I visited a music-physiology institute that trains pianists and lends equipment to partner conservatoires. They need a powered exoskeleton for the left hand, which moves all five digits while the pianist stays passive and learns the feel of fast playing. They want the first ones on players' hands this season, then 20 a year. The fit will change after those first users, so nothing costly should be tied to the first shape. It's a premium instrument, and cost comes after function.

What they ask for:
- Each finger bends at its base knuckle through at least 40°, up to four times a second, and the thumb through at least 30°. Fingertips stay bare.
- A relaxed finger counts as 0.1 kg where it is held. A stiff hand needs 0.3 N m per digit at slow speed.
- Even if control fails, no digit goes more than 10° back from straight, no finger past 90° of bend, no thumb past 50°.
- Their reference hand has knuckles 18.8, 21.5 and 21 mm apart from index to little. The middle one is highest and the little one 8 mm lower. Fingers are 16 to 18 mm across.
- Holds move at least 15 mm along the fingers. The thumb's place varies by 35 mm along the hand, and the thumb must rise and fall freely through 25°. Fingers should spread by themselves.
- At most 85 mm above the back of the hand, and 650 g worn.
- On and off without tools.
- Their controller, stop switch and supply stay off the hand. The supply gives 7.4 V and 45 W. They want the four finger angles and the thumb's rise as signals. The cable leaves on the little-finger side.
- Dry rooms, warm hands, some sweat.

We have a general machine shop with sheet metal and assembly, and the usual outside moulders, foundries, printers, platers, electronics and textile suppliers.

The designer's answer:

**A hinge where there is no room for one**

The exoskeleton must turn each finger about its own knuckle, or the hold will drag along the skin eight times a second. A plain hinge beside the knuckle is out. With 16 mm fingers at 18.8 mm pitch, only 2.8 mm is left between index and middle. The pivot has to be virtual, with all the hardware above the hand.

An arc rail would do that, but 55° at a 40 mm radius is 38 mm of curved track, plus a carriage and a toothed drive for each finger. I choose a double parallelogram. It needs only flat links with accurate holes, which suits a mill at 20 sets a year.

Two fixed pivots, A and B, lie 22.3 mm apart on a line that leans 27.5° and passes through the knuckle 32 mm beyond B. A rocker on A, a parallel long link on B, a coupler that reaches 32 mm past the long link, and a top link parallel to the coupler carry that geometry forward, so the finger's bar turns about the knuckle by exactly the rocker's angle. The working range is -6° to 49°.

Each linkage is a sandwich: two 2 mm plates of 6061 with 5 mm acetal links in a 6.1 mm gap, 10.1 mm in all. That leaves 8.7 mm between the closest neighbours. The top link is loaded hardest near the straight end. At 640 N mm it pulls 640 / (21.6 × sin 158.5°) = 81 N, or about 5 MPa over the 15 mm² beside its bush.

**Drive, and what 4 Hz costs**

Bowden cables from the forearm would take weight off the hand. However, 1 mm of slack on a pulley of 16 mm radius is 3.6° lost at every reversal. I put the motors on the hand: five bus servos of 28 g, rated 0.3 N m, stalling at 0.64 N m, with 545°/s unloaded.

A crank and rod make a third parallelogram with a 16.1 mm arm, so the ratio is 1:1. The arm leans back 28° at zero. It then stays within about 40° of square to the rod through the whole stroke, and the rod's force never passes 52 N at stall.

A 40° sine at 4 Hz peaks at π × 4 × 40 = 503°/s. On a straight speed-torque line the servo still has 0.64 × (1 - 503/545) = 0.049 N m there. The relaxed finger, 0.1 kg at 44 mm with the hold fully forward, weighs 0.043 N m. The rest must cover friction and the links' own weight, and just before that peak also some torque to speed everything up, so this doesn't yet show that it works. At slow speed the rated 0.3 N m just equals what a stiff hand needs.

**Four servos over a narrow hand**

A servo beside its linkage takes about 35 mm of width. Four in one row need 140 mm, and the linkages would no longer stand over the knuckles. I set the middle and ring servos about 22 mm behind the outer two and let all four face inward. The inner pair get rods of 47.5 and 45 mm, the outer pair 20.5 mm. Seats at different heights follow the arch of the knuckles. The width over the lead guards is 134 mm.

Each servo sits in a printed cradle that also carries the fixed link and an angle sensor. A magnet in the crank's hub faces a Hall chip. This reads the crank, so play in the links stays unseen.

**Holding a finger**

The bar is 9 × 4 mm aluminium on an upright pivot over the knuckle, free to spread up to 9° each way before a pin stops it. At its bore the stalled servo gives 640 / 12 mm³ = 53 MPa. A saddle slides 17.5 mm along it and is locked by a screw. Its hollow has an 11 mm radius, so it accepts fingers up to 22 mm. A hook-and-loop strap closes under the finger, and a knurled knob then draws it up by as much as 4 mm, which the free hand can do. Side by side, 18 mm index and middle fingers leave 18.8 - 18 = 0.8 mm, where two 0.8 mm tapes would need 1.6 mm. So a plain ribbon, 0.3 mm thick and 22 mm long, is sewn into one flank of each strap, and the index strap is turned round so that its ribbon faces the middle finger's.

**The thumb**

The thumb uses the same plates, one of them mirrored, lying on their side, turned 43° in plan. Its servo stands over pivot A and drives the rocker by a slotted lever, which forgives a small offset between the two axes. Driving the rise and fall as well would take a sixth servo, and 6 × 1.2 A × 7.4 V = 53 W exceeds the supply. So the module swings freely on two pins through 30°, with a sensor on that axis. A slotted plate and wing nut give 40 mm of adjustment along the hand.

**Making it twenty times**

The deck, cradles, saddles, cranks, covers and thumb housings are PA12, powder printed. Moulds would freeze a fit that is expected to change. Printing allows pockets and arches freely, but it asks for 0.2 mm of play at mating faces, and for pin seats that are drilled or reamed afterwards.

Plates and black links are milled, because their hole centres set the motion. Flat brackets are laser-cut 5052. Pins and sleeves are turned from 303, which cuts well but pits sooner in sweat than 304. Servos, plain bushes, grooved pins, inserts, webbing and connectors are bought.

**Leads**

No wire runs along a moving finger link. Servo leads pass under guards and a wrist cover into one braided sleeve on the little-finger side. The thumb's leads cross to its post in a slack loop. The sleeve ends in a small box with a fuse for each servo, a 5 V regulator and one twelve-way connector.

**Assembly and service**

Bushes go into the black links first. Each finger's linkage is pressed together in a jig and screwed to its cradle beside the servo, then the bar and saddle follow. Finished finger modules go on to the deck, inner pair first, with screws from below. The pad has holes for the driver where it covers those screws. Then come the thumb, leads, wrist cover, pad and straps. Two screws hold each module, but to take one away the wrist cover must come off first, and its leads, which run unbroken to the box, must be drawn out of the sleeve.

**Against the brief**

- Finger bend of 40°: met, 55°. Four times a second: to be tested, with thin margin at mid-stroke. First the links' weight and inertia have to be added up; if they and friction take more than the servo has left anywhere in the stroke, 0.006 N m at its middle, a faster servo must go in.
- Thumb bend of 30°: met, 36°.
- 0.3 N m per digit: missed within the servo's rating, which only equals it, so friction has to come out of the margin up to the 0.64 N m stall. Either the servo must be rated higher, or the institute must say how long a stiff hand is driven, so that the motor's heat can be worked out and tested.
- Back from straight: met. Rocker and long link touch at -6.5°, where 22.3 × sin 159° equals their two 4 mm radii.
- Thumb under 50°: met, since a heel on the lever stops it at 37°.
- Fingers under 90°: to be tested. The links close at about 75°, where the coupler meets the root block's heel. Whether that contact holds a stalled servo has to be worked out; if not, the crank needs a heel like the thumb lever's.
- Height: met without the hoods, 75 mm; to be checked again once they are drawn. The middle finger's pivot A is 31.9 mm above the deck's datum, its long link reaches 37.8 mm higher, and the hand lies 5.5 mm below the datum.
- Mass of 650 g: to be weighed. I budgeted 480 g, but adding up the pieces comes nearer 550 g, still without the hoods.
- Knuckle places: met, within 0.3 mm in height.
- Fingers of 16 to 18 mm: to be tested. The hollow takes them, and between 18 mm index and middle fingers side by side the two ribbons leave 0.8 - 2 × 0.3 = 0.2 mm. Their fit between two such fingers, their hold and their feel on the skin are to be tested.
- Hold travel of 15 mm: met, 17.5 mm, though locking it takes a screwdriver.
- Thumb place: met, 40 mm. Thumb rise: the range is there, 30°, but the thumb carries the module, so free movement isn't shown. That load has to be worked out, and a balancing spring added if it hinders the thumb.
- Free spreading: met only in part. Most neighbouring straps meet before the pins do, and the ring finger has just 8.9° in all if the others stand still. How far must one finger spread alone? That is a question for the institute.
- 45 W: not shown. Five servos at 1.2 A and 60 mA for the sensors make 44.8 W, too close to trust a catalogue current. The stall current has to be measured, and the controller must cap the total.
- Angle signals, controller and supply off the hand, cable side and bare fingertips: met. The finger holds end at most 40 + 17.5 = 57.5 mm past the knuckle.
- On and off without tools: straps, knobs and a buckle, to be tried one-handed.
- Sweat: to be tested, above all on the bare aluminium brackets and the 303 pins. If they corrode, the brackets must be anodised and the pins turned from 316.
- Nothing costly tied to the first shape: met, since no piece needs a mould.
- Cost: not costed.
- First ones this season: not shown, as the hoods and open tests have no dates yet.

The links are open and can pinch, so safe handling is missed so far. Hoods over the finger links and the thumb's must keep fingers out through the whole stroke, yet leave the knobs in reach and the cuffs free to spread. Their shape has to be worked out: they cost mass, part of the 10 mm left in height and, if they ride on the links, part of the 0.049 - 0.043 = 0.006 N m left at 4 Hz.

Some weak spots stay open. Off the hand, the thumb module sinks to its stop. The swivel's end float is set with shims chosen by hand. The cable box hangs on its sleeve with no strap of its own, and must get one before release.

The hoods are not in the model that follows; I still have to draw them. Its release waits for them.

design.py (build123d, millimetres) builds the pieces and their assembly, and ends with product, the parts list, where each made piece names the folder of its shop programs. Its other words: bodies: what moves as one, the first standing still; joins: how the copies of a body hold; joints: a tree, each at 0 in the pose drawn; stops: copies that meet at the end of a range; loops: pins that close a linkage; couples: gears, screws, belts and cables; springs: their two ends; cables: drawn only; order: each copy with the way it comes from, and how far; show: about six seconds of the product at work; stands: false if it is held, hung or bolted down; mounted: what a wall, door or bench holds; slings: cloth or cord fast to two bodies; yearly: how many are made in a year; spec: the ratings, loads, sizes and flows of such a product; drives: what moves each axis; tools: tool points with their payload. Part 1 of 3:

FILE: design.py
"""Hand exoskeleton for piano training, left hand: five servos bend five digits about their knuckles."""
from collections import namedtuple
from functools import cache
from math import acos, asin, atan2, cos, degrees, hypot, pi, radians, sin, tan

from build123d import *


# Deck frame: x toward the thumb, y along the fingers, z up from the seat of the index servo.
WORN_HEIGHT = 74  # the cable box hangs so far under the deck

# Remote-centre linkage. Its frame: origin on pivot A in the middle plane, X forward, Y up, Z across.
LEAN = 27.5  # the line from A through B to the knuckle leans so far from upright
BASE_SPAN = 22.3  # A to B, C to D
ROCKER = 32  # A to C, B to D
ROOT_SPAN = 21.6  # D to E, F to G
REACH = 32  # D to F, E to G, B to the knuckle
DRIVE_ARM = (-7.6, 14.2)  # the rod's pin on the rocker, and on the crank
ROCKER_SPACER = (-4.3, 22)
LINK_SPACER = 16
STRAIGHT, BENT = -6, 49  # rocker angle at the ends of a finger's stroke
PLATE_T, PLATE_R, PLATE_GAP, BEVEL = 2, 4, 6.1, 0.3
LINK_T, LINK_R = 5, 3.75
ROOT_R, ROOT_CORNER = 3.7, 2.4
ROOT_SCREWS = [(6.8, -6.8), (6.8, 10.5)]
ROOT_DOWELS = [(6.8, -3.2), (6.8, 6.9)]  # grooved pins, driven through both cheeks and what lies between; their ridges are 2.15 across
ROOT_BACK, ROOT_FRONT, ROOT_SOLE, ROOT_TOP, ROOT_FOOT = 4.4, 9.2, -9.2, 12, 4.6
ROOT_HEEL = -3.5  # the sole's flat ends so far behind the splay pivot
DOWEL_D, PIN_PRESS, PIN_BODY, SPACER_BODY, PIN_CHAMFER = 2, 0.025, 2.97, 2.6, 0.2
PIN_SEAT, PIN_END, SLEEVE_BORE = DOWEL_D, DOWEL_D + PIN_PRESS, 2.05
DRIVE_PIN_REACH = 6.5
BUSH_D, BUSH_L, BUSH_PRESS = 4.5, 6, 0.04  # the cheeks shut each bush in
BUSH_BORE = 3.04  # as pressed into an H7 seat: 3 E10, which leaves a pin's body 0.04 to 0.08 of play
LEAD_IN, WASHER_T = 0.3, 0.3
STACK = PLATE_GAP + 2 * PLATE_T

# Fingers: middle plane, servo's place, rod length and slope, rocker angle and splay as drawn, number of its leads' lane.
Finger = namedtuple("Finger", "name x y z rod slope angle splay lane")
INDEX = Finger("index", 30.8, 0.7, 0, 20.5, 0, -1, 6, 0)
MIDDLE = Finger("middle", 12, -21.7, 1.7, 47.5, 2, -3, 0, 1)
RING = Finger("ring", -9.5, -22.5, 0.5, 45, -1, -2, 3, 3)
LITTLE = Finger("little", -30.5, -0.3, -2.2, 20.5, -6, -5.5, 4, 4)
FINGERS = [INDEX, MIDDLE, RING, LITTLE]

# Servo. Its frame: origin on the output's axis in the front face, z along the output, y toward the near end.
SERVO_L, SERVO_W, SERVO_D, SERVO_R, SERVO_AXIS = 35.8, 19.6, 20.5, 3.5, 28.5
SERVO_SCREWS = [(x, y) for x in (-6.8, 6.8) for y in (4.5, -26)]
SPLINE_D, SPLINE_TEETH, SPLINE_TOP = 4.8, 25, 3.7
HORN_D, HORN_HUB_D, HORN_FOOT, HORN_BACK, HORN_TOP = 12, 7, 1.1, 1.8, 4.5  # the servo's disc horn
HORN_CIRCLE, HORN_HOLES, HUB_SCREW_L = 9, 4, 6  # countersunk M1.6 screws centre a crank on its horn, without play
HUB_SCREW_SEAT, HUB_TOP = 7.85, 9.4
CRANK_FOOT, CRANK_R, CRANK_TIP, CRANK_SLEEVE_L = 2, 7.2, 3.6, 6.4
COLLAR_D, COLLAR_T = 6, 0.8  # the crank sleeve's collar takes the rod's bending off the screw
MAGNET_D, MAGNET_T = 4, 2  # each turns on its joint's axis, over the middle of its chip
MAGNET_SEAT_D = MAGNET_D + 0.2  # the printed pocket leaves room for glue

# Cradle. Its frame: x outward from the linkage's middle plane, y forward from the servo's middle, z up from its seat.
SERVO_FACE, CRADLE_WALL, BAND_WALL, PRINT_PLAY = 9.5, 1.5, 1.8, 0.2
SERVO_BACK = SERVO_FACE + SERVO_D
BAND_Y = SERVO_W / 2 + PRINT_PLAY + BAND_WALL
BAND_START, BAND_END, BAND_SKIRT, BOX_END = 11.5, 24.7, 17, 15.3
PEDESTAL_SCREWS = [(13, 24.5), (21, 8.5)]
PEDESTAL_END, PEDESTAL_TOE = 9, 25
FOOT_AT, FOOT_R, FOOT_H = (12.7, 16), 3.7, 11
POST_Y, POST_W, POST_H = 3, 8, 18
CRADLE_SCREWS = [FOOT_AT, (2, POST_Y)]
CRADLE_CORES = [((4.4, 0.8, 0), (SERVO_FACE - CRADLE_WALL, 9.5, 16.2)), ((4, 11.5, 0), (7.5, 17.2, 16))]  # post and pedestal are hollow from below
CRADLE_PEG, PEG_D, PEG_H = (5.8, 20), 2.5, 1.5
GUARD_FOOT, GUARD_H, GUARD_T, GUARD_START, GUARD_NOSE = 22.5, 9.5, 6.2, 16.5, 4.5
GUARD_SCREW, GUARD_BOSS, GUARD_BOSS_Y, GUARD_REAR = (19.3, 24.7), 4, -14.6, -16.6
LEAD_Z, LEAD_Y, LEAD_X = 29.1, -13, 31.3  # where the lead runs under the guard
WINDOW_AT, WINDOW_D = (32, 14), 8  # cable way through the long ground links

# Angle sensors
BOARD_W, BOARD_H, BOARD_T, BOARD_BACK = 16, 13, 1, -3.45
BOARD_HOLES, BOARD_HOLE_D = [(-5.6, 3.6), (5.6, 3.6)], 1.8
WIRE_PADS_Y, WIRE_PITCH = -4.6, 3.6
HOLDER_T, HOLDER_SCREWS = 2, (9.5, 14.5)  # all heads lie flush: the wrist cover's tongue passes between the inner holders

# Finger bar and cuff. Their frame: origin on the splay pivot in the bar's top face, y forward.
BAR_W, BAR_T, BAR_TIP = 9, 4, 38.5
BAR_PLAY, BAR_BORE, SPLAY = 0.03, 4.5, 9
SPLAY_COLLAR_D, SPLAY_COLLAR_T = 8.5, 1.5  # the bar runs between this collar and the root's sole, and tips half a degree
SPLAY_PIN, SPLAY_BORE, SPLAY_SEAT = BAR_BORE - 0.03, 2.6, 1  # the sleeve stands in a seat of the root, and a screw draws it on to that seat's floor
SPLAY_THREAD, SPLAY_SCREW_L = (2.5, 0.45), 10  # at 0.45 N m it pulls 1000 N, and the floor stays shut under the stalled servo
SLOT_W, SLOT_BEVEL, SLOT_FROM, CUFF_TRAVEL = 2.7, 1, 16.5, 17.5  # the short bars; longer ones go on the same pivot for larger hands
STOP_AT, STOP_W, STOP_DEEP = 4.2, 2.3, 4  # a dowel in a short slot ends the splay
STOP_ENDS = [(side * (STOP_AT * sin(radians(SPLAY)) - (STOP_W - DOWEL_D) / 2), STOP_AT) for side in (-1, 1)]
SWING = {INDEX: (-3.9, SPLAY), MIDDLE: (-4.35, SPLAY), RING: (-1.85, 7), LITTLE: (-SPLAY, 8.4)}  # each bar swings so far before its strap meets a neighbour that stands still
STOP_OUT, STOP_POCKET = 2, 2.2  # the slot's floor shuts the dowel in
SADDLE_W, SADDLE_FROM, SADDLE_NOSE, SADDLE_DEEP = 12.4, 7, 40, 11.5
SADDLE_POCKET, SADDLE_POCKET_R, SADDLE_POCKET_DEEP = (23.5, 33), 2.8, 4  # under the bar
FINGER_R, FINGER_DROP = 8, 17.5
SEAT_R, SEAT_EDGE = 11, 0.8  # the saddle's hollow takes fingers up to 22 across, and its edges are round
KNOB_AT, BRIDGE_L, BRIDGE_H, BRIDGE_R = 26.5, 11, 3.8, 2.5
KNOB_D, KNOB_H, KNOB_SHANK = 11.5, 4, 13
KNOB_FLOOR, KNOB_BORE, KNOB_BOSS_W = 2, 3.2, 7.5  # the knob's tip stands in a straight socket, whose floor bears the strap's pull
KNOB_THREAD, KNOB_EDGE, KNOB_TIP_EDGE = (3, 0.5), 0.5, 0.3
RELIEF_D, RELIEF_W = 2.3, 1.5  # the thread runs out into an undercut, so that the insert rises to the head
GROOVE_D, GROOVE_FROM, GROOVE_W = 1.8, 0.9, 1.7  # a pin on each side of this groove keeps the knob in its saddle
KEEPER_D, KEEPER_L, KEEPER_ASIDE = 1.5, 10, 1.75  # spring pins, in holes that are drilled right through after printing
KEEPERS = [(side * KEEPER_ASIDE, KNOB_FLOOR + GROOVE_FROM + GROOVE_W / 2) for side in (-1, 1)]
BLOCK_FOOT, BLOCK_H, BLOCK_CORE, BLOCK_RIM, BLOCK_RIM_H, CORE_R, BLOCK_LIFT = 5.5, 3.7, 9.6, 14.6, 2.2, 0.8, 4
GUIDE_W, GUIDE_T, GUIDE_FROM = 6, 1.8, 5.9  # a tongue of the saddle stands in a notch of the block, and keeps it from turning
KEEPER_HOLES = (KNOB_AT - BRIDGE_L / 2, KNOB_AT + GUIDE_FROM + GUIDE_T)
STRAP_W, STRAP_T, STRAP_LAP = 11, 1.2, 3
TAPE_T, TAPE_SLIT = 0.8, (16, 0.4)  # the finger's strap; a buttonhole along it goes over the knob and the insert's flange
TAPE_TIP, TAPE_UNDER = -1, 20  # its outer end reaches up to this height, its inner end so many degrees past the finger's underside
RIBBON_T, RIBBON_FROM, RIBBON_UP = 0.3, -60, 14  # a plain ribbon in the flank without the lap: from this angle under the finger to so far up the straight
INSERT_D, INSERT_L = 3.5, 4  # inserts are drawn at the size of their holes: the knurl is 0.4 larger, and melts in
KNOB_INSERT_D, FLANGE_D, FLANGE_T = 4.5, 7, 1
FLANGE_SEAT = BLOCK_FOOT + BLOCK_H + TAPE_T  # the strap lies between the block and the flange

# Deck, wrist cover, straps
CENTRE, ARCH_R, ARCH_CROWN, DECK_T, WING_T = 1, 150, -1.5, 3, 3.6
DECK_OUTLINE = [(-29, -49, 4), (36, -50, 4), (42, -30, 2), (42, 34, 2), (11, 33, 6), (-31, 39, -3), (-39.8, 40.4, 2), (-48, 16, 8), (-47, -32, 3), (-39, -41, -4)]
WING_OUTLINE = [(36, -46, 3), (50, -48, 3), (55, -42, 2), (60, -3, -2.5), (62, 2, 2), (57, 9, 3), (56, 18, -4), (50, 24, 2), (36, 24, 2)]
EDGE_SLOT = [(-48, -29.5, 0.8), (-48.9, -22, 0.8)]
SIDE_BLOCK = ((40.5, 24, -6.8), (52.2, 39.7, 3.4))
PALM_Y, PALM_W, PALM_EYE_X, PALM_DEPTH = 32, 11, -39, -34  # under the hand
PALM_PIN, PALM_PIN_L = (42.5, -4.6), 16
CLAMP_X, CLAMP_SQUEEZE, CLAMP_Y, CLAMP_Z = 48.4, 0.2, (26.3, 38.5), (-5.2, 2)  # the plate that clamps the palm strap's end
BLOCK_SCREWS, BLOCK_RECESS_D = [(35.4, -1.8), (31, -1.6)], 5.4  # y and z; the second bears on the plate
WRIST_Y, WRIST_W, WRIST_EYE_X, WRIST_DEPTH = -40.5, 15, 32.5, -38  # under the wrist
EYE_Z, EYE_T, EYE_SLOT, EYE_BAR, EYE_POST, EYE_EDGE = -10.5, 5, 2.4, 5, 3.6, 1.2  # each eye bears 100 N of strap; its slot has round ends and edges
PAD_W, PAD_FROM, PAD_TO, PAD_T, PAD_HOLE_D = 58, -47, 28, 4, 5
COVER_FROM, COVER_TO, COVER_BACK, COVER_FRONT, COVER_H, COVER_R, COVER_T = -22.5, 26.5, -51, -35.2, 20, 9, 1.8
COVER_SCREWS, COVER_SCREW_Z, COVER_PUSH = (-19, 23), 2.5, 1.8
TONGUE_W, TONGUE_H, TONGUE_END, TONGUE_FLARE = 8.4, 28, 21, 7
TONGUE_X = (MIDDLE.x + RING.x) / 2

# Thumb plate and mount. The mount's frame: origin on the swivel's axis, y along it, x outward.
THUMB_PLATE_OUTLINE = [(44, -49, 2.5), (67, -66.5, 5), (65.5, -8.5, 6.5), (63.5, -3.5, 1.5), (60, -7.5, -2), (57, -11, 1.5), (53.5, -10, -1.5), (45, -13.5, 2)]
THUMB_PLATE_SCREWS = [(48, -15.5), (47.5, -44)]
THUMB_SLOT_X, THUMB_SLOT_W, THUMB_SLOT_Y, THUMB_SLOT_L = 63, 4.8, -37.5, 54
BOLT_Y, RAIL_L, RAIL_W, RAIL_H = -35, 27, 9, 4.5
KEY_ENDS, KEY_W, KEY_H = (-5, 9), 4.5, 1.7  # along the slot from the bolt; the long end keeps the wing nut clear of the index servo
RAIL_RELIEF = (14, 0.3)  # the rail bears only at its ends, where friction has the longest arm
THUMB_YAW, SWIVEL_DROP, BOLT_AT = 43, 26.5, (-11, 11.5)
SWIVEL, SWIVEL_END, THUMB_ANGLE = 6, 30, 1.5
THUMB_STRAIGHT, THUMB_BENT = -3, 33
COLUMN = ((-20, 5, -10), (-1.5, 18, SWIVEL_DROP - RAIL_H))
HOUSING = ((-15.3, -19, -10), (-4.5, 5, 6))
POST_KNUCKLE, KNUCKLE_R, EYE_R = (15, 19.3), 4, 3.9
SWIVEL_PIN_D, SWIVEL_PIN_L, SWIVEL_PIN_PRESS, SWIVEL_PLAY = 3, 12, 0.03, 0.05  # the pins' seats and the bushes' are reamed after printing
SHIM_D, SHIM_T = 6, 0.5  # a shim at each ear, chosen from 0.1 to 1, takes up what the printed lengths stray
SWIVEL_BUSH_L, SWIVEL_FLANGE_D, SWIVEL_FLANGE_T = 5, 7.5, 0.75
EARS = [(HOUSING[0][1] + SWIVEL_FLANGE_T + SWIVEL_PLAY + SHIM_T, -6), (7.2, POST_KNUCKLE[0] - SWIVEL_FLANGE_T - SWIVEL_PLAY - SHIM_T)]  # the frame's two ears carry the pins
SWIVEL_PINS = [HOUSING[0][1] + SWIVEL_FLANGE_T - SWIVEL_BUSH_L, EARS[1][0]]  # where each pin starts; its grooved half is in the ear
SWIVEL_SEAT_D = SWIVEL_PIN_D - SWIVEL_PIN_PRESS
SWIVEL_SEATS = [(EARS[0][0], 1, 7), (EARS[1][1], -1, EARS[1][1] - EARS[1][0])]  # mouth, way and depth; the rear one is blind
BOLT_SEAT, COLUMN_CORE = 16, ((-18.2, 6.8, -10), (-6.3, 16.2, 12))  # the column is hollow under the bolt's seat
LID_T, LID_HOLE, LID_HOLE_D, LID_SLIT = 1, (-10, -12.6), 4, 1.2
LID_SCREWS, LID_SLOTS = [(-6.1, y) for y in (2.6, -12.6, -17)], (-16.3, -18.3)
LUG_SCREWS = [(-12.2, -3), (-6.8, -3)]
LUG_X, LUG_END, LUG_BEND, LUG_FOOT_SCREW = (-15, -4.4), -29.5, 2, (-9.4, -25.5)
FOOT_PLATE_SCREWS = [(-12.6, -8), (-11.6, 2.4)]
SWIVEL_BOARD_Y, SWIVEL_BOARD_X, SWIVEL_BOARD_H, SWIVEL_NOSE_R = -3.4, (-14.1, -5.8), 11.8, 3.5  # its back, and its body in the grooves
SWIVEL_PLUG, PLUG_ROOM = (LID_HOLE[0], 1.6), 0.4  # its middle pin, and the room round it
SENSOR_PLUG, SENSOR_PLUG_OFF = (6, 3.5, 5.6), -0.45  # JST B3B-ZR with its ZHR-3 plug on; the body's middle lies so far off the row of pins

# Thumb frame: origin on pivot A in the linkage's middle plane, y from A to B, x outward, z up.
SWIVEL_AT = (-16, 3)
SPINE_FACE, SPINE_FROM, SPINE_TO, SPINE_H, FRAME_T, CAP_T = -6.2, -49, 27, 14, 3.5, 2.5
FRAME_BACK = SPINE_FACE - PLATE_T - FRAME_T
TAIL_STEP = ((FRAME_BACK - 2, SPINE_FROM + 2, -SPINE_H / 2), (FRAME_BACK, -32, -2.5))
SPINE_SCREWS, SPINE_PILOT_DEEP = (-45, -38, 5, 16.5), 6
SPINE_NOTCH, TAIL_BOSS = (12, 1.8), (-41.5, -4.5, 4)
CARRIER_SCREWS, BOSS_R, BOSS_TOP = [(-14.3, -9), (-11.2, 12.3)], 3, 12
THUMB_SERVO_FACE, CARRIER_TOP = 13.5, 23
LEVER_GAP, LEVER_SLOT_W, LEVER_FLOAT = 0.6, 2.2, 0.6  # the slot forgives a servo that stands off pivot A
THUMB_STOP, HEEL_REACH, HEEL_T = THUMB_BENT + 4, 10.5, 4  # at this angle a heel on the lever's hub meets the frame's rear boss, and the thumb bends no further
THUMB_GUARD_W, THUMB_GUARD_SCREW = 9.5, (0, 14.3)
GUARD_SLOPE, GUARD_WINDOW = 5, (5.2, 4.5)
TAIL_OVER, TAIL_SEAM = 2.5, (5, 0.4)  # the frame reaches past the spine; height and width of the seam round the carrier's tail

# Thumb cuff: origin on the remote centre, x toward the nail's side, y along the thumb, z up.
THUMB_AT, THUMB_R = (-2, 1), 10
CUFF_FROM, CUFF_BED, CUFF_TO = 15, (19, 31.3), 34.5
BED_CORNER, BED_TIP, BED_END = (5.5, 11.5, 5), (-7, 11, 1.3), (8.5, -4, 2)
ANCHOR, ANCHOR_LUG, WEBBING_LAP = (6, -9.8, 2), 2.6, 14  # the webbing goes round a bar between the cuff's flanges, and is sewn back on itself
CUFF_DOWELS, CUFF_SCREWS = [[(REACH + up, forward) for forward, up in holes] for holes in (ROOT_DOWELS, ROOT_SCREWS)]
BAND_FROM, BAND_W, BAND_TIP_R = 22, 9, 4
CAM_AT, CAM_LIFT, CAM_FROM = (15, 7), 22, 23.7
SPRING_FROM, SPRING_L, SPRING_D, SPRING_WIRE = 19.3, 4.2, 4.6, 0.7

# Cable box: origin in the middle of its rear face, y away from the sleeve.
BOX_AT, BOX_TURN = (-95, -54, -25.4), (-51, -15, 37)
BOX_W, BOX_L, BOX_H, BOX_WALL, NECK_W, NECK_L = 46, 51, 20, 1.2, 22, 7
BOX_SCREWS, BOX_SINK = [(-8.3, -3.5), (8.3, -3.5), (-19, 47), (19, 47)], 2
JUNCTION_W, JUNCTION_FROM, JUNCTION_TO, JUNCTION_TAB, JUNCTION_T, JUNCTION_Z = 41, 3.4, 43, 48.8, 1.2, -5.7
JUNCTION_HOLES = [(-17, 6.9), (17, 6.9), (-17, 39.5), (17, 39.5)]
SERVO_PLUG_Y, SENSOR_PLUG_Y, PLUG_PITCH, MAIN_PLUG_Y = 20, 28.6, 6.4, 45.5
MAIN_PLUG, MAIN_PINS = (21.7, 10, 7.4), 6  # Micro-Fit 3.0, 2 x 6, right angle
LATCH_W, LATCH_H = 7, 5  # room over the header for the latch of the Micro-Fit 43025 plug, and for its lift

# Sleeves and leads
MAIN_SLEEVE_D, THUMB_SLEEVE_D, SLEEVE_WALL, SHRINK_WALL, SHRINK_L = 13, 8.8, 0.9, 0.4, 13
BUNDLE_D, BRANCH_D, TONGUE_L, BARB = 7, 4, 9.5, 0.35  # the leads in each sleeve, and the trough that carries them into it
TAPE_RIDGE = (14, 1.4)
MAIN_MOUTH = (-11.5, -41.3, 10.3)
THUMB_MOUTH, THUMB_WAY = (39, -43.3, 9.5), (0.7, -0.75, 0)
POST_MOUTH = (-21.8, -5, 5)
WIRE_D, SENSOR_WIRE_D, SLEEVED_D, WRAP_D = 1.1, 0.8, 2.4, 4.6
WRAP_AT = (-34.8, 18.8)  # where the spiral wrap starts behind the thumb's servo

# Screws in nylon form their own thread
PILOT, CLEAR, SINK_D, PAN_PILOT, PAN_CLEAR = 1.6, 2.2, 3.8, 1.75, 2.4
PAN_FIT = 2.25  # a ground link can't shift on its screws
SMALL_PILOT, SMALL_CLEAR, SMALL_SINK_D = 1.3, 1.7, 3.1
SERVO_CLEAR = 2  # ISO 273 coarse, for the servo's four M1.6 case screws in a printed wall

LOW = (Align.CENTER, Align.CENTER, Align.MIN)
HIGH = (Align.CENTER, Align.CENTER, Align.MAX)


# ---------------------------------------------------------------- sketching aids
def polar(length, angle):
    return Vector(length * cos(radians(angle)), length * sin(radians(angle)))


def normal_between(a, b):
    """The right-hand normal of the tangent from circle a to circle b, each (x, y, r)."""
    turn = atan2(b[1] - a[1], b[0] - a[0]) - acos((a[2] - b[2]) / hypot(b[0] - a[0], b[1] - a[1]))
    return Vector(cos(turn), sin(turn))


def arc_on(circle, n0, n1):
    centre, r = Vector(circle[:2]), circle[2]
    way = 1 if r > 0 else -1
    sweep_angle = (way * (atan2(n1.Y, n1.X) - atan2(n0.Y, n0.X))) % (2 * pi)
    if r == 0 or not 1e-6 < sweep_angle < 2 * pi - 1e-6:
        return []
    return [Edge.make_three_point_arc(centre + n0 * r, centre + n0.rotate(Axis.Z, way * degrees(sweep_angle) / 2) * r, centre + n1 * r)]


def outline(circles, plane=Plane.XY):
    """The face inside a belt that runs anticlockwise round circles (x, y, r); a negative r is a hollow corner."""
    pairs = list(zip(circles, circles[1:] + circles[:1]))
    normals = [normal_between(a, b) for a, b in pairs]
    edges = []
    for k, (a, b) in enumerate(pairs):
        edges += arc_on(a, normals[k - 1], normals[k])
        edges.append(Edge.make_line(Vector(a[:2]) + normals[k] * a[2], Vector(b[:2]) + normals[k] * b[2]))
    return plane * Face(Wire(edges))


def strip(circles, thick, plane=Plane.XY):
    """The section of a strip whose middle line runs from a point, round circles, to a point."""
    normals = [normal_between(a, b) for a, b in zip(circles, circles[1:])]
    edges, ends = [], []
    for shift in (thick / 2, -thick / 2):
        side = [(x, y, r + shift) for x, y, r in circles]
        for k, (a, b) in enumerate(zip(side, side[1:])):
            edges += arc_on(a, normals[k - 1], normals[k]) if k else []
            edges.append(Edge.make_line(Vector(a[:2]) + normals[k] * a[2], Vector(b[:2]) + normals[k] * b[2]))
        ends.append([Vector(side[k][:2]) + normals[k] * shift for k in (0, -1)])
    return plane * Face(Wire(edges + [Edge.make_line(a, b) for a, b in zip(*ends)]))


def tip_of(circle, outward):
    """The point at which a strip ends just after it leaves a circle, at the side that faces outward."""
    end = Vector(circle[:2]) + outward * abs(circle[2]) + outward.rotate(Axis.Z, 90 if circle[2] > 0 else -90) * 0.5
    return (end.X, end.Y, 0)


def block(low, high):
    return Solid.make_box(*(Vector(high) - Vector(low)), Plane(low))


def rod(at, way, d, length):
    return Solid.make_cylinder(d / 2, length, Plane(at, z_dir=way))


def sunk(at, way, length, d=CLEAR, head=SINK_D):
    """A countersunk clearance hole that starts at a point of a face."""
    cone = Solid.make_cone(head / 2, d / 2, (head - d) / 2, Plane(at, z_dir=way))
    return cone + rod(at, way, d, length) + rod(at, -Vector(way), head, 1)


def lead_in(at, way, d, size=LEAD_IN):
    """The chamfer at the mouth of a bore."""
    return Solid.make_cone(d / 2 + size, d / 2, size, Plane(at, z_dir=way))


def across(x):
    """A sketch plane with y and z as its axes; it extrudes toward +x."""
    return Plane.YZ.offset(x)


def along(y):
    """A sketch plane with x and z as its axes; it extrudes toward -y."""
    return Plane.XZ.offset(-y)


def end_edges(part, axis):
    levels = part.faces().filter_by(axis).group_by(axis)
    return [e for face in levels[0] + levels[-1] for e in face.outer_wire().edges()]


def bent(corners, radius):
    """Points and directions along a run of straights and arcs."""
    corners = [Vector(c) for c in corners]
    run = [(corners[0], (corners[1] - corners[0]).normalized())]
    for a, b, c in zip(corners, corners[1:], corners[2:]):
        before, after = (b - a).normalized(), (c - b).normalized()
        angle = before.get_angle(after)
        start = b - before * radius * tan(radians(angle / 2))
        inward = (after - before * before.dot(after)).normalized()
        for turn in (0, radians(angle / 2), radians(angle)):
            run.append((start + (before * sin(turn) + inward * (1 - cos(turn))) * radius, before * cos(turn) + inward * sin(turn)))
    return run + [(corners[-1], (corners[-1] - corners[-2]).normalized())]


def beside(run, shift):
    """The same run moved sideways, as a wire lies in a bundle."""
    out, shift, last = [], Vector(shift), run[0][1]
    for point, way in run:
        shift -= (last + way) * (shift.dot(way) / (1 + last.dot(way)))
        out.append((point + shift, way))
        last = way
    return out


def wire_of(run):
    points = [point for point, _ in run]
    lines = [Edge.make_line(points[k], points[k + 1]) for k in range(0, len(points), 3)]
    return Wire(lines + [Edge.make_three_point_arc(*points[k:k + 3]) for k in range(1, len(points) - 1, 3)])


def placed(place, point):
    return (place * Pos(point)).position


def turned(place, way):
    return placed(place, way) - place.position


# ---------------------------------------------------------------- frames
DECK = Pos(0, 0, WORN_HEIGHT)
MOUNT = Pos(THUMB_SLOT_X, BOLT_Y, -SWIVEL_DROP) * Rot(0, 0, THUMB_YAW) * Pos(-BOLT_AT[0], -BOLT_AT[1], 0)
THUMB = MOUNT * Rot(0, SWIVEL, 0) * Pos(-SWIVEL_AT[0], 0, -SWIVEL_AT[1])
THUMB_PLANE = Plane((0, 0, 0), x_dir=polar(1, LEAN), z_dir=(0, 0, -1))
THUMB_SERVO = Pos(0, 0, THUMB_SERVO_FACE) * Rot(0, 180, 0)
BOX = Pos(BOX_AT) * Rot(*BOX_TURN)
DOWN_LINE = polar(1, LEAN - 90)
MAIN_RUN = bent([MAIN_MOUTH, (-33, *MAIN_MOUTH[1:]), (-55, -55.5, 11.5), placed(BOX, (0, -NECK_L - 22, 0)), placed(BOX, (0, 1, 0))], 13)
THUMB_RUN = bent([THUMB_MOUTH, Vector(THUMB_MOUTH) + Vector(THUMB_WAY) * 20, (72, -82, 5), placed(MOUNT, Vector(POST_MOUTH) + Vector(0, -31, 0)), placed(MOUNT, POST_MOUTH)], 10)
MAIN_END = Plane(MAIN_MOUTH, x_dir=(0, 1, 0), z_dir=(-1, 0, 0)).location
THUMB_END = Plane(THUMB_MOUTH, x_dir=Vector(0, 0, 1).cross(Vector(THUMB_WAY)) * -1, z_dir=THUMB_WAY).location
POST_END = Plane(POST_MOUTH, x_dir=(-1, 0, 0), z_dir=(0, -1, 0)).location


def side_of(finger):
    return 1 if finger.x > CENTRE else -1


def seat_of(finger):
    return Pos(finger.x, finger.y, finger.z)


def on_seat(finger, x, y, z):
    return Vector(finger.x + side_of(finger) * x, finger.y + y, finger.z + z)


def facing_in(finger, x, y=0, z=SERVO_AXIS):
    """A place on the cradle whose z points toward the linkage and whose y is up."""
    return Plane(on_seat(finger, x, y, z), x_dir=(0, -side_of(finger), 0), z_dir=(-side_of(finger), 0, 0)).location


class Linkage:
    """The places of one digit's links."""

    def __init__(self, frame, angle):
        swing, down = Rot(0, 0, -angle), Rot(0, 0, LEAN - 90)
        up = polar(1, 90 - angle)
        self.frame = frame
        self.rocker = frame * swing
        self.long = frame * Pos(DOWN_LINE * BASE_SPAN) * swing
        self.coupler = frame * Pos(up * ROCKER) * down
        self.top = frame * Pos(DOWN_LINE * BASE_SPAN + up * (ROCKER + ROOT_SPAN)) * down
        self.root = frame * Pos(DOWN_LINE * (BASE_SPAN + REACH) + up * ROCKER) * swing
        self.pivots = dict(A=self.rocker, B=self.long, C=self.coupler, D=self.long * Pos(0, ROCKER), E=self.top, F=self.root, G=self.root * Pos(0, ROOT_SPAN), R=self.rocker * Pos(DRIVE_ARM))


def linkage_of(finger):
    return Linkage(DECK * seat_of(finger) * Pos(0, 0, SERVO_AXIS) * Plane.YZ.location * Pos(polar(finger.rod, finger.slope)), finger.angle)


# ---------------------------------------------------------------- aluminium plates and black links
ROCKER_HOLES = [(0, 0), (0, ROCKER), DRIVE_ARM, ROCKER_SPACER]
LONG_HOLES = [(0, y) for y in (0, LINK_SPACER, ROCKER, ROCKER + ROOT_SPAN)]
ROOT_HOLES = [(0, 0), (0, ROOT_SPAN), *ROOT_DOWELS]


def bevelled_plate(circles, holes):
    with BuildPart() as plate:
        extrude(outline(circles), PLATE_T)
        with Locations(*holes):
            Hole(PIN_SEAT / 2)
        chamfer(end_edges(plate, Axis.Z), BEVEL)
        chamfer([e for e in plate.edges().filter_by(GeomType.CIRCLE) if e.is_closed], LEAD_IN / 2)
    return plate.part


def make_rocker_cheek():
    return bevelled_plate([(0, 0, PLATE_R), (0, ROCKER, PLATE_R), (*DRIVE_ARM, PLATE_R)], ROCKER_HOLES)


def make_long_link():
    return bevelled_plate([(*LONG_HOLES[0], PLATE_R), (*LONG_HOLES[-1], PLATE_R)], LONG_HOLES)


def root_cheek():
    return bevelled_plate([(0, 0, ROOT_R), *[(*at, ROOT_CORNER) for at in ROOT_SCREWS], (0, ROOT_SPAN, ROOT_R)], ROOT_HOLES)


def make_root_cheek():
    with BuildPart() as cheek:
        add(root_cheek())
        with Locations(*[(*at, PLATE_T) for at in ROOT_SCREWS]):
            CounterSinkHole(SMALL_CLEAR / 2, SMALL_SINK_D / 2, counter_sink_angle=90)
    return cheek.part


def make_thumb_root_cheek():
    return mirrored(make_root_cheek())


def make_tapped_root_cheek():
    with BuildPart() as cheek:
        add(root_cheek())
        with Locations(*ROOT_SCREWS):
            Hole(1.6 / 2)  # M1.6
    return cheek.part


def make_root_block():
    foot, pivot = ROOT_SOLE + ROOT_FOOT, Plane((0, ROOT_SOLE, PLATE_GAP / 2), z_dir=(0, 1, 0))
    with BuildPart() as root:
        extrude(outline([(ROOT_HEEL, ROOT_SOLE + 1, 1), (ROOT_FRONT - 1, ROOT_SOLE + 1, 1), (ROOT_FRONT - 1, ROOT_TOP - 1, 1), (ROOT_BACK + 1, ROOT_TOP - 1, 1), (ROOT_BACK - 2.2, foot + 2.2, -2.2), (ROOT_HEEL, foot - 1, 1)]), PLATE_GAP)
        with Locations(*ROOT_DOWELS):
            Hole(DOWEL_D / 2)
        with Locations(*ROOT_SCREWS):
            Hole(SMALL_CLEAR / 2)
        add(Solid.make_cylinder(SPLAY_THREAD[0] / 2, ROOT_FOOT, pivot), mode=Mode.SUBTRACT)  # M2.5 for the splay screw
        add([Solid.make_cylinder(BAR_BORE / 2, SPLAY_SEAT, pivot), lead_in(pivot.origin, pivot.z_dir, BAR_BORE, LEAD_IN / 2)], mode=Mode.SUBTRACT)
        add(rod((STOP_AT, ROOT_SOLE, PLATE_GAP / 2), (0, 1, 0), DOWEL_D, STOP_DEEP), mode=Mode.SUBTRACT)
    return root.part


def black_link(circles, bores, holes=()):
    with BuildPart() as link:
        extrude(outline(circles), LINK_T)
        with Locations(*bores):
            Hole(BUSH_D / 2)
        chamfer([e for e in link.edges().filter_by(GeomType.CIRCLE) if e.is_closed], LEAD_IN)
        for at, d in holes:
            with Locations(at):
                Hole(d / 2)
    return link.part


def straight_link(*stations):
    return black_link([(0, 0, LINK_R), (stations[-1], 0, LINK_R)], [(x, 0) for x in (0, *stations)])


def make_coupler():
    return straight_link(BASE_SPAN, BASE_SPAN + REACH)


def make_top_link():
    return straight_link(REACH)


def make_short_rod():
    return straight_link(INDEX.rod)


def make_middle_rod():
    return straight_link(MIDDLE.rod)


def make_ring_rod():
    return straight_link(RING.rod)


GROUND_BORES = [(0, 0), tuple(DOWN_LINE * BASE_SPAN)[:2]]


def from_pivot(finger, at):
    """A point (y, z) of the cradle in the linkage's frame."""
    return tuple(Vector(at[0], at[1] - SERVO_AXIS) - polar(finger.rod, finger.slope))[:2]


def ground_holes(finger):
    return [(from_pivot(finger, at), PAN_FIT) for at in PEDESTAL_SCREWS] + [(from_pivot(finger, WINDOW_AT), WINDOW_D)] * (finger.rod > WINDOW_AT[0])


def ground_link(finger):
    upper, lower = [from_pivot(finger, at) for at in PEDESTAL_SCREWS]
    return black_link([(*GROUND_BORES[1], LINK_R), (0, 0, LINK_R), (*upper, 3.4), (*lower, 3.4)], GROUND_BORES, ground_holes(finger))


def make_index_ground_link():
    return ground_link(INDEX)


def make_middle_ground_link():
    return ground_link(MIDDLE)


def make_ring_ground_link():
    return ground_link(RING)


def make_little_ground_link():
    return ground_link(LITTLE)


def make_thumb_ground_link():
    with BuildPart() as link:
        add(black_link([(0, 0, LINK_R), (0, BASE_SPAN, LINK_R), (SPINE_FACE + 1, BASE_SPAN, 1), (SPINE_FACE + 1, 0, 1)], [(0, 0), (0, BASE_SPAN)]))
        for y in SPINE_SCREWS[2:]:
            add(rod((SPINE_FACE, y, LINK_T / 2), (1, 0, 0), PILOT, SPINE_PILOT_DEEP), mode=Mode.SUBTRACT)
    return link.part


def make_finger_bar():
    with BuildPart() as bar:
        extrude(outline([(0, 0, BAR_W / 2), (0, BAR_TIP - BAR_W / 2, BAR_W / 2)]), -BAR_T)
        chamfer(end_edges(bar, Axis.Z), BEVEL)
        extrude(outline([(0, SLOT_FROM, SLOT_W / 2), (0, SLOT_FROM + CUFF_TRAVEL, SLOT_W / 2)]), -BAR_T, mode=Mode.SUBTRACT)
        chamfer(bar.faces().sort_by(Axis.Z)[-1].inner_wires()[0].edges(), SLOT_BEVEL)  # seats the cuff's countersunk screw
        Hole(BAR_BORE / 2)
        chamfer([e for e in bar.edges().filter_by(GeomType.CIRCLE) if e.is_closed], LEAD_IN / 2)
        extrude(outline([(*at, STOP_W / 2) for at in STOP_ENDS]), -STOP_POCKET, mode=Mode.SUBTRACT)
    return bar.part


# ---------------------------------------------------------------- turned pieces
def stepped_pin(body, reach=PLATE_T):
    with BuildPart() as pin:
        Cylinder(body / 2, PLATE_GAP)
        with Locations((0, 0, -STACK / 2)):
            Cylinder(PIN_END / 2, PLATE_T + PLATE_GAP + reach, align=LOW)
        chamfer(end_edges(pin, Axis.Z), PIN_CHAMFER)
    return pin.part


def make_pivot_pin():
    return stepped_pin(PIN_BODY)


def make_spacer_pin():
    return stepped_pin(SPACER_BODY)


def make_drive_pin():
    return stepped_pin(PIN_BODY, DRIVE_PIN_REACH)


def tube(outer, bore, length):
    with BuildPart() as piece:
        Cylinder(outer / 2, length, align=LOW)
        Hole(bore / 2)
    return piece.part


def collared_sleeve(collar, thick, body, bore, length):
    with BuildPart() as sleeve:
        Cylinder(collar / 2, thick, align=LOW)
        Cylinder(body / 2, thick + length, align=LOW)
        Hole(bore / 2)
    return sleeve.part


def make_crank_sleeve():
    return collared_sleeve(COLLAR_D, COLLAR_T, PIN_BODY, SLEEVE_BORE, CRANK_SLEEVE_L)


def make_splay_sleeve():
    return collared_sleeve(SPLAY_COLLAR_D, SPLAY_COLLAR_T, SPLAY_PIN, SPLAY_BORE, BAR_T + 2 * BAR_PLAY + SPLAY_SEAT)


def make_knob():
    with BuildPart() as knob:
        Cylinder(KNOB_D / 2, KNOB_H, align=LOW)  # its rim is knurled
        chamfer(knob.edges().filter_by(GeomType.CIRCLE), KNOB_EDGE)
        Cylinder(KNOB_THREAD[0] / 2, KNOB_SHANK, align=HIGH)
        chamfer(knob.edges().sort_by(Axis.Z)[0], KNOB_TIP_EDGE)
        add(Pos(0, 0, GROOVE_FROM - KNOB_SHANK) * tube(KNOB_D, GROOVE_D, GROOVE_W), mode=Mode.SUBTRACT)
        add(Pos(0, 0, -RELIEF_W) * tube(KNOB_D, RELIEF_D, RELIEF_W), mode=Mode.SUBTRACT)
    return knob.part


# ---------------------------------------------------------------- finger drive, printed in nylon
def servo_outline(grow, plane):
    x, r = SERVO_W / 2 - SERVO_R, SERVO_R + grow
    low, high = SERVO_R - SERVO_AXIS, SERVO_L - SERVO_AXIS - SERVO_R
    return outline([(-x, low, r), (x, low, r), (x, high, r), (-x, high, r)], plane)


def band_outline(grow, foot, plane):
    y, top = SERVO_W / 2 - SERVO_R, SERVO_L - SERVO_R
    return outline([(-y - SERVO_R - grow, foot, 0), (y + SERVO_R + grow, foot, 0), (y, top, SERVO_R + grow), (-y, top, SERVO_R + grow)], plane)


@cache
def make_right_cradle():
    wall = SERVO_FACE - CRADLE_WALL
    with BuildPart() as cradle:
        extrude(band_outline(PRINT_PLAY, 0, across(wall)), CRADLE_WALL)
        add(block((wall, -BAND_Y, 0), (BAND_START, BAND_Y, BAND_SKIRT)))
        extrude(band_outline(PRINT_PLAY + BAND_WALL, 0, across(BAND_START)), BOX_END - BAND_START)
        extrude(band_outline(PRINT_PLAY + BAND_WALL, BAND_SKIRT, across(BOX_END)), BAND_END - BOX_END)
        chamfer(cradle.faces().sort_by(Axis.X)[-1].edges().filter_by(lambda e: e.center().Z > BAND_SKIRT + 1), 0.5)
        add(block((BOX_END, -BAND_Y, 0), (BAND_END - 2.5, 0, BAND_SKIRT)))
        add(block((GUARD_SCREW[0] - GUARD_BOSS / 2, GUARD_BOSS_Y, GUARD_SCREW[1] - GUARD_BOSS / 2), (GUARD_SCREW[0] + GUARD_BOSS / 2, 0, GUARD_SCREW[1] + GUARD_BOSS / 2)))
        extrude(outline([(BAND_Y - 1, 0, 0), (PEDESTAL_TOE, 0, 0), (PEDESTAL_TOE - 1, 5.5, 1), (*PEDESTAL_SCREWS[0], 2.6)], across(LINK_T / 2)), PEDESTAL_END - LINK_T / 2)
        extrude(outline([(PEDESTAL_END, BAND_Y - 1, 0), (FOOT_AT[0] + FOOT_R, BAND_Y - 1, 0), (*FOOT_AT, FOOT_R), (PEDESTAL_END, FOOT_AT[1] + FOOT_R, 0)]), FOOT_H)
        add(block((BOARD_BACK, POST_Y - POST_W / 2, 0), (wall, POST_Y + POST_W / 2, POST_H)))
        add(block((LINK_T / 2, POST_Y, 0), (wall, PEDESTAL_SCREWS[0][0], POST_H)))  # ties the pedestal to the post against a sideways push
        extrude(band_outline(PRINT_PLAY, -1, across(SERVO_FACE)), SERVO_D, mode=Mode.SUBTRACT)
        add(rod((wall, 0, SERVO_AXIS), (1, 0, 0), 10, CRADLE_WALL), mode=Mode.SUBTRACT)
        for y, z in SERVO_SCREWS:
            add(sunk((wall, y, SERVO_AXIS + z), (1, 0, 0), CRADLE_WALL, SERVO_CLEAR, SMALL_SINK_D), mode=Mode.SUBTRACT)
        add(rod((BOARD_BACK, SERVO_SCREWS[-1][0], SERVO_AXIS + SERVO_SCREWS[-1][1]), (1, 0, 0), 3.6, wall - BOARD_BACK), mode=Mode.SUBTRACT)  # way for the driver
        for y, z in PEDESTAL_SCREWS:
            add(rod((LINK_T / 2, y, z), (1, 0, 0), PAN_PILOT, PEDESTAL_END - LINK_T / 2), mode=Mode.SUBTRACT)
        for z in HOLDER_SCREWS:
            add(rod((BOARD_BACK, POST_Y, z), (1, 0, 0), PILOT, 5), mode=Mode.SUBTRACT)
        for at, depth in zip(CRADLE_SCREWS, (FOOT_H, 6.5)):
            add(rod(at, (0, 0, 1), PILOT, depth), mode=Mode.SUBTRACT)
        add([block(*core) for core in CRADLE_CORES], mode=Mode.SUBTRACT)
        add(rod(CRADLE_PEG, (0, 0, 1), PEG_D + 2 * PRINT_PLAY, PEG_H + 0.5), mode=Mode.SUBTRACT)
        add(rod((GUARD_SCREW[0], GUARD_BOSS_Y, GUARD_SCREW[1]), (0, 1, 0), PILOT, 6), mode=Mode.SUBTRACT)
    return cradle.part


def mirrored(part):
    with BuildPart() as other:
        add(mirror(part, Plane.YZ, mode=Mode.PRIVATE))
    return other.part


def make_left_cradle():
    return mirrored(make_right_cradle())

@cache
def make_right_guard():
    back, outer, rear = SERVO_BACK, SERVO_BACK + GUARD_T, GUARD_REAR
    with BuildPart() as guard:
        extrude(outline([(GUARD_START, rear, 0), (outer - 14, rear + 14, 14), (outer - 3, GUARD_NOSE - 3, 3), (back, GUARD_NOSE, 0), (back, -SERVO_W / 2, 0), (BAND_END + PRINT_PLAY, -SERVO_W / 2, 0), (BAND_END + PRINT_PLAY, -BAND_Y, 0), (GUARD_START, -BAND_Y, 0)], Plane.XY.offset(GUARD_FOOT)), GUARD_H)
        fillet([e for e in end_edges(guard, Axis.Z) if e.center().X > back + 1 or e.center().Y < rear + 1], 1.6)
        extrude(outline([(GUARD_START - 1, LEAD_Y - 1, 0), (LEAD_X - 4.6, LEAD_Y + 4.6, 5.6), (LEAD_X + 1.3, 2.8, 0), (GUARD_START - 1, 2.8, 0)], Plane.XY.offset(LEAD_Z - 2.1)), 4, mode=Mode.SUBTRACT)
        grow = GUARD_BOSS / 2 + PRINT_PLAY
        add(block((GUARD_START, GUARD_BOSS_Y, GUARD_FOOT), (GUARD_SCREW[0] + grow, 0, LEAD_Z)), mode=Mode.SUBTRACT)
        add(sunk((GUARD_SCREW[0], rear, GUARD_SCREW[1]), (0, 1, 0), 3), mode=Mode.SUBTRACT)
    return guard.part


def make_left_guard():
    return mirrored(make_right_guard())


CRANK_ARM = hypot(*DRIVE_ARM)
CRANK_FACE = SERVO_FACE - CRANK_SLEEVE_L / 2 - COLLAR_T
HUB_SCREWS = [tuple(polar(HORN_CIRCLE / 2, 360 * (k + 0.5) / HORN_HOLES))[:2] for k in range(HORN_HOLES)]


def horn_seat():
    """What a crank or lever leaves free for the horn, the head of its centre screw, and the four screws that hold it."""
    with BuildPart() as room:
        Cylinder(HORN_D / 2 + PRINT_PLAY / 2, HORN_TOP, align=LOW)
        Cylinder(2, HORN_TOP + 1.6, align=LOW)
        for at in HUB_SCREWS:
            add([sunk((*at, HUB_SCREW_SEAT), (0, 0, -1), HUB_SCREW_L, SMALL_CLEAR, SMALL_SINK_D), rod((*at, HUB_SCREW_SEAT), (0, 0, 1), SMALL_SINK_D, HUB_TOP - HUB_SCREW_SEAT)])
    return room.part


def make_crank():
    with BuildPart() as crank:
        extrude(outline([(0, 0, CRANK_R), (0, CRANK_ARM, CRANK_TIP)], Plane.XY.offset(CRANK_FOOT)), CRANK_FACE - CRANK_FOOT)
        add(rod((0, 0, CRANK_FACE), (0, 0, 1), 2 * CRANK_R, HUB_TOP - CRANK_FACE))
        chamfer(end_edges(crank, Axis.Z), 0.3)
        add(horn_seat(), mode=Mode.SUBTRACT)
        add(rod((0, 0, HUB_TOP), (0, 0, -1), MAGNET_SEAT_D, MAGNET_T), mode=Mode.SUBTRACT)
        with BuildSketch(Plane((0, CRANK_ARM, CRANK_FOOT))):
            RegularPolygon(4.05 / 2, 6, major_radius=False)  # M2 nut
        extrude(amount=1.6, mode=Mode.SUBTRACT)
        with Locations((0, CRANK_ARM)):
            Hole(2.1 / 2)
    return crank.part


@cache
def make_right_sensor_holder():
    side, top, low = BOARD_W / 2 - 2.5, SERVO_AXIS + BOARD_H / 2 - 2.5, SERVO_AXIS - BOARD_H / 2 + 2.5
    tab = (POST_Y - POST_W / 2, POST_Y + POST_W / 2)
    with BuildPart() as holder:
        extrude(outline([(tab[0] + 2, 8.5, 2), (tab[1] - 2, 8.5, 2), (side, top, 2.5), (-side, top, 2.5), (-side, low, 2.5), (tab[0] - 2, POST_H - 1, -2)], across(BOARD_BACK)), -HOLDER_T)
        chamfer(holder.faces().sort_by(Axis.X)[0].edges(), 0.4)
        for y, z in BOARD_HOLES:
            add(sunk((BOARD_BACK - HOLDER_T, y, SERVO_AXIS + z), (1, 0, 0), HOLDER_T, SMALL_CLEAR, SMALL_SINK_D), mode=Mode.SUBTRACT)
        add(block((BOARD_BACK - 1.1, -WIRE_PITCH - 1.3, SERVO_AXIS + WIRE_PADS_Y - 1.2), (BOARD_BACK, WIRE_PITCH + 1.3, SERVO_AXIS + WIRE_PADS_Y + 1.2)), mode=Mode.SUBTRACT)  # room for the clipped wires
        for z in HOLDER_SCREWS:
            add(sunk((BOARD_BACK - HOLDER_T, POST_Y, z), (1, 0, 0), HOLDER_T), mode=Mode.SUBTRACT)
    return holder.part


def make_left_sensor_holder():
    return mirrored(make_right_sensor_holder())


def make_sensor_board():
    with BuildPart() as board:
        with BuildSketch():
            RectangleRounded(BOARD_W, BOARD_H, 2)
            with Locations(*BOARD_HOLES):
                Circle(BOARD_HOLE_D / 2, mode=Mode.SUBTRACT)
        extrude(amount=BOARD_T)
    return board.part


# ---------------------------------------------------------------- finger cuff
def make_saddle():
    x, z = SADDLE_W / 2 - BRIDGE_R, BRIDGE_H - BRIDGE_R
    nose = SADDLE_W / 2 + 1.3
    with BuildPart() as saddle:
        extrude(outline([(0, -FINGER_DROP, FINGER_R), (x, z, BRIDGE_R), (-x, z, BRIDGE_R)], along(SADDLE_NOSE)), SADDLE_NOSE - SADDLE_FROM)
        extrude(outline([(-FINGER_R, SADDLE_FROM, 0), (FINGER_R, SADDLE_FROM, 0), (1, SADDLE_NOSE - nose, nose), (-1, SADDLE_NOSE - nose, nose)], Plane.XY.offset(-SADDLE_DEEP)), SADDLE_DEEP + BRIDGE_H, mode=Mode.INTERSECT)
        add(rod((0, 0, FINGER_R - FINGER_DROP - SEAT_R), (0, 1, 0), 2 * SEAT_R, SADDLE_NOSE + 1), mode=Mode.SUBTRACT)
        fillet(saddle.edges().filter_by_position(Axis.Z, -SADDLE_DEEP - 1, FINGER_R - FINGER_DROP).filter_by(lambda e: e.bounding_box().max.Z < FINGER_R - FINGER_DROP + 0.01), SEAT_EDGE)
        for near, far in ((0, KNOB_AT - BRIDGE_L / 2), (KNOB_AT + BRIDGE_L / 2, SADDLE_NOSE)):
            add(block((-FINGER_R, near, 0), (FINGER_R, far, BRIDGE_H)), mode=Mode.SUBTRACT)
        add(block((-KNOB_BOSS_W / 2, KEEPER_HOLES[0], 0), (KNOB_BOSS_W / 2, KEEPER_HOLES[1], BLOCK_FOOT)))
        with BuildSketch(Plane((0, KNOB_AT + GUIDE_FROM + GUIDE_T / 2, 0))):
            Rectangle(GUIDE_W, GUIDE_T)
        extrude(amount=BLOCK_FOOT + BLOCK_LIFT + BLOCK_RIM_H)
        chamfer(saddle.faces().sort_by(Axis.Z)[-1].edges(), LEAD_IN)
        channel = BAR_W / 2 + PRINT_PLAY
        extrude(outline([(0, 0, channel), (0, BAR_TIP - BAR_W / 2, channel)], Plane.XY.offset(-BAR_T)), BAR_T + PRINT_PLAY, mode=Mode.SUBTRACT)
        extrude(outline([(0, y, SADDLE_POCKET_R) for y in SADDLE_POCKET], Plane.XY.offset(-BAR_T)), -SADDLE_POCKET_DEEP, mode=Mode.SUBTRACT)
        add(rod((0, SLOT_FROM, -BAR_T), (0, 0, -1), INSERT_D, INSERT_L + 0.6), mode=Mode.SUBTRACT)
        add(rod((0, KNOB_AT, KNOB_FLOOR), (0, 0, 1), KNOB_BORE, BLOCK_FOOT), mode=Mode.SUBTRACT)
        for x, z in KEEPERS:
            add(rod((x, SADDLE_FROM, z), (0, 1, 0), KEEPER_D, SADDLE_NOSE), mode=Mode.SUBTRACT)
    return saddle.part


def make_strap_block():
    with BuildPart() as piece:
        with BuildSketch():
            RectangleRounded(BLOCK_RIM, BLOCK_RIM, 1.5)
        extrude(amount=BLOCK_RIM_H)
        chamfer(end_edges(piece, Axis.Z), 0.4)
        Box(BLOCK_CORE, STRAP_W, BLOCK_H, align=LOW)
        fillet(piece.faces().sort_by(Axis.Z)[-1].edges().filter_by(Axis.Y), CORE_R)
        with GridLocations(BLOCK_CORE + STRAP_T + PRINT_PLAY, 0, 2, 1):
            Box(STRAP_T + PRINT_PLAY, STRAP_W + 2 * PRINT_PLAY, 2 * BLOCK_H, mode=Mode.SUBTRACT)
        with Locations((0, GUIDE_FROM + GUIDE_T / 2)):
            Box(GUIDE_W + 2 * PRINT_PLAY, GUIDE_T + 2 * PRINT_PLAY, 2 * BLOCK_H, mode=Mode.SUBTRACT)
        Hole(KNOB_INSERT_D / 2)
    return piece.part


def make_finger_strap():
    # It doesn't stretch. Its ends hang through the block's slots and close on each other by hook and loop, under the finger and up its far side:
    # they lap by 32 on a finger 16 across, and by 14 on one of 22
    mid = TAPE_T / 2
    shoulder, finger = (SADDLE_W / 2 - BRIDGE_R, BRIDGE_H - BRIDGE_R, BRIDGE_R + mid), (0, -FINGER_DROP, FINGER_R + mid)
    near = [shoulder, (BLOCK_CORE / 2 + mid + 2, BLOCK_FOOT - 0.3, -2), (BLOCK_CORE / 2 - CORE_R, BLOCK_FOOT + BLOCK_H - CORE_R, CORE_R + mid)]
    far = [(-x, z, r) for x, z, r in near[::-1]]
    outer = (0, -FINGER_DROP, FINGER_R + 3 * mid + 0.05)
    climb = (1, -FINGER_DROP - outer[2] + 7.6, 7.6)  # past the inner end it closes on the finger
    flank = normal_between(far[-1], finger)
    tip = Vector(outer[:2]) + flank * outer[2] + flank.rotate(Axis.Z, -90) * (FINGER_DROP + TAPE_TIP)
    down = (TAPE_SLIT[0] - BLOCK_CORE - pi * (CORE_R + mid)) / 2 + CORE_R  # the buttonhole runs so far down each side of the block
    face = climb[2] + mid
    ribbon = [Vector(climb[:2]) + side * face + side.rotate(Axis.Z, 90) * up for side, up in ((polar(1, RIBBON_FROM), -0.5), (normal_between(climb, near[0]), RIBBON_UP))]
    with BuildPart() as strap:
        extrude(strip([(tip.X, tip.Y, 0), outer, climb, *near, *far, finger, tip_of(finger, polar(1, TAPE_UNDER - 90))], TAPE_T, Plane.XZ), STRAP_W / 2, both=True)
        extrude(strip([(ribbon[0].X, ribbon[0].Y, 0), (*climb[:2], face), (ribbon[1].X, ribbon[1].Y, 0)], 2 * (TAPE_T - RIBBON_T), Plane.XZ), STRAP_W, both=True, mode=Mode.SUBTRACT)
        with Locations((0, 0, BLOCK_FOOT + BLOCK_H - CORE_R - down)):
            Cylinder(KNOB_INSERT_D / 2, FLANGE_SEAT, align=LOW, mode=Mode.SUBTRACT)
            Box(BLOCK_RIM, TAPE_SLIT[1], FLANGE_SEAT, align=LOW, mode=Mode.SUBTRACT)
    return strap.part


# ---------------------------------------------------------------- deck and what lies on it
def arch(grow):
    return rod((CENTRE, -70, ARCH_CROWN - ARCH_R), (0, 1, 0), 2 * (ARCH_R + grow), 140)


def arch_z(x):
    return ARCH_CROWN - ARCH_R + (ARCH_R ** 2 - (x - CENTRE) ** 2) ** 0.5


def tie_tongue(sleeve_d, bundle, place):
    # a trough that reaches into a sleeve's mouth; the ties draw sleeve and leads on to it, behind its barb
    r = sleeve_d / 2 - SLEEVE_WALL
    with BuildPart() as tongue:
        add(rod((0, 0, -5), (0, 0, 1), 2 * r, TONGUE_L + 5))
        add(Solid.make_cone(r + BARB, r - BARB, 1.4, Plane.XY.offset(TONGUE_L - 1.4)))
        add(block((-0.8 * r, 0, -5), (0.8 * r, 11.5, -0.5)))
        Hole(bundle / 2 + PRINT_PLAY)
        split(bisect_by=Plane.XZ, keep=Keep.BOTTOM)
    return place * tongue.part


EYES = [(CENTRE - WRIST_EYE_X, WRIST_Y, WRIST_W), (CENTRE + WRIST_EYE_X, WRIST_Y, WRIST_W), (PALM_EYE_X, PALM_Y, PALM_W)]
SEAT_PADS = [((7.5, -BAND_Y - 0.4), (SERVO_BACK - 4, BAND_Y + 0.4)), ((2, 0), (FOOT_AT[0] + FOOT_R + 0.4, PEDESTAL_TOE + 0.4)), ((BOARD_BACK - 0.3, POST_Y - POST_W / 2 - 0.3), (8, POST_Y + POST_W / 2 + 0.3))]
SEAT_POCKET, SEAT_FLOOR = ((10.5, -9), (SERVO_BACK - 6, 9)), 1.8  # under each servo, down to a floor of this thickness
SCREW_SEAT = 2.4  # the cradles' screw heads lie so far under their seats
# The palm strap rises over a pin, turns under a jaw of the side block, and is clamped to that jaw: a full turn of wrap leaves the clamp a fifth of the pull
PIN_WRAP = (DOWEL_D + STRAP_T) / 2
JAW_R = (CLAMP_X + CLAMP_SQUEEZE - PALM_PIN[0] - DOWEL_D / 2 - 2 * STRAP_T) / 2
JAW = (CLAMP_X + CLAMP_SQUEEZE - STRAP_T - JAW_R, PALM_PIN[1] - 0.4)
PALM_END = [(PALM_PIN[0] - PIN_WRAP, SIDE_BLOCK[0][2] - 1, 0), (*PALM_PIN, -PIN_WRAP), (*JAW, JAW_R + STRAP_T / 2), (JAW[0] + JAW_R + STRAP_T / 2, CLAMP_Z[1], 0)]


def seat_pads(finger, low, high, pads=SEAT_PADS):
    corners = [(on_seat(finger, *a, 0), on_seat(finger, *b, 0)) for a, b in pads]
    return [block((min(a.X, b.X), a.Y, low), (max(a.X, b.X), b.Y, high)) for a, b in corners]


def strap_eye(x, y, width):
    slot, top = (width + EYE_SLOT) / 2, arch_z(x) + DECK_T / 2
    half, corner = slot + EYE_POST, EYE_POST + EYE_SLOT / 2
    low = EYE_Z - EYE_SLOT / 2 - EYE_BAR + corner
    with BuildPart() as eye:
        extrude(outline([(y - half + corner, low, corner), (y + half - corner, low, corner), (y + half, top, 0), (y - half, top, 0)], across(x)), EYE_T / 2, both=True)
        extrude(outline([(y + side * (slot - EYE_SLOT / 2), EYE_Z, EYE_SLOT / 2) for side in (-1, 1)], across(x)), EYE_T, both=True, mode=Mode.SUBTRACT)
        sides = eye.faces().filter_by(Axis.X)
        fillet([e for face in sides for e in face.edges() if e.center().Z < top - 0.01], EYE_EDGE)
    return eye.part
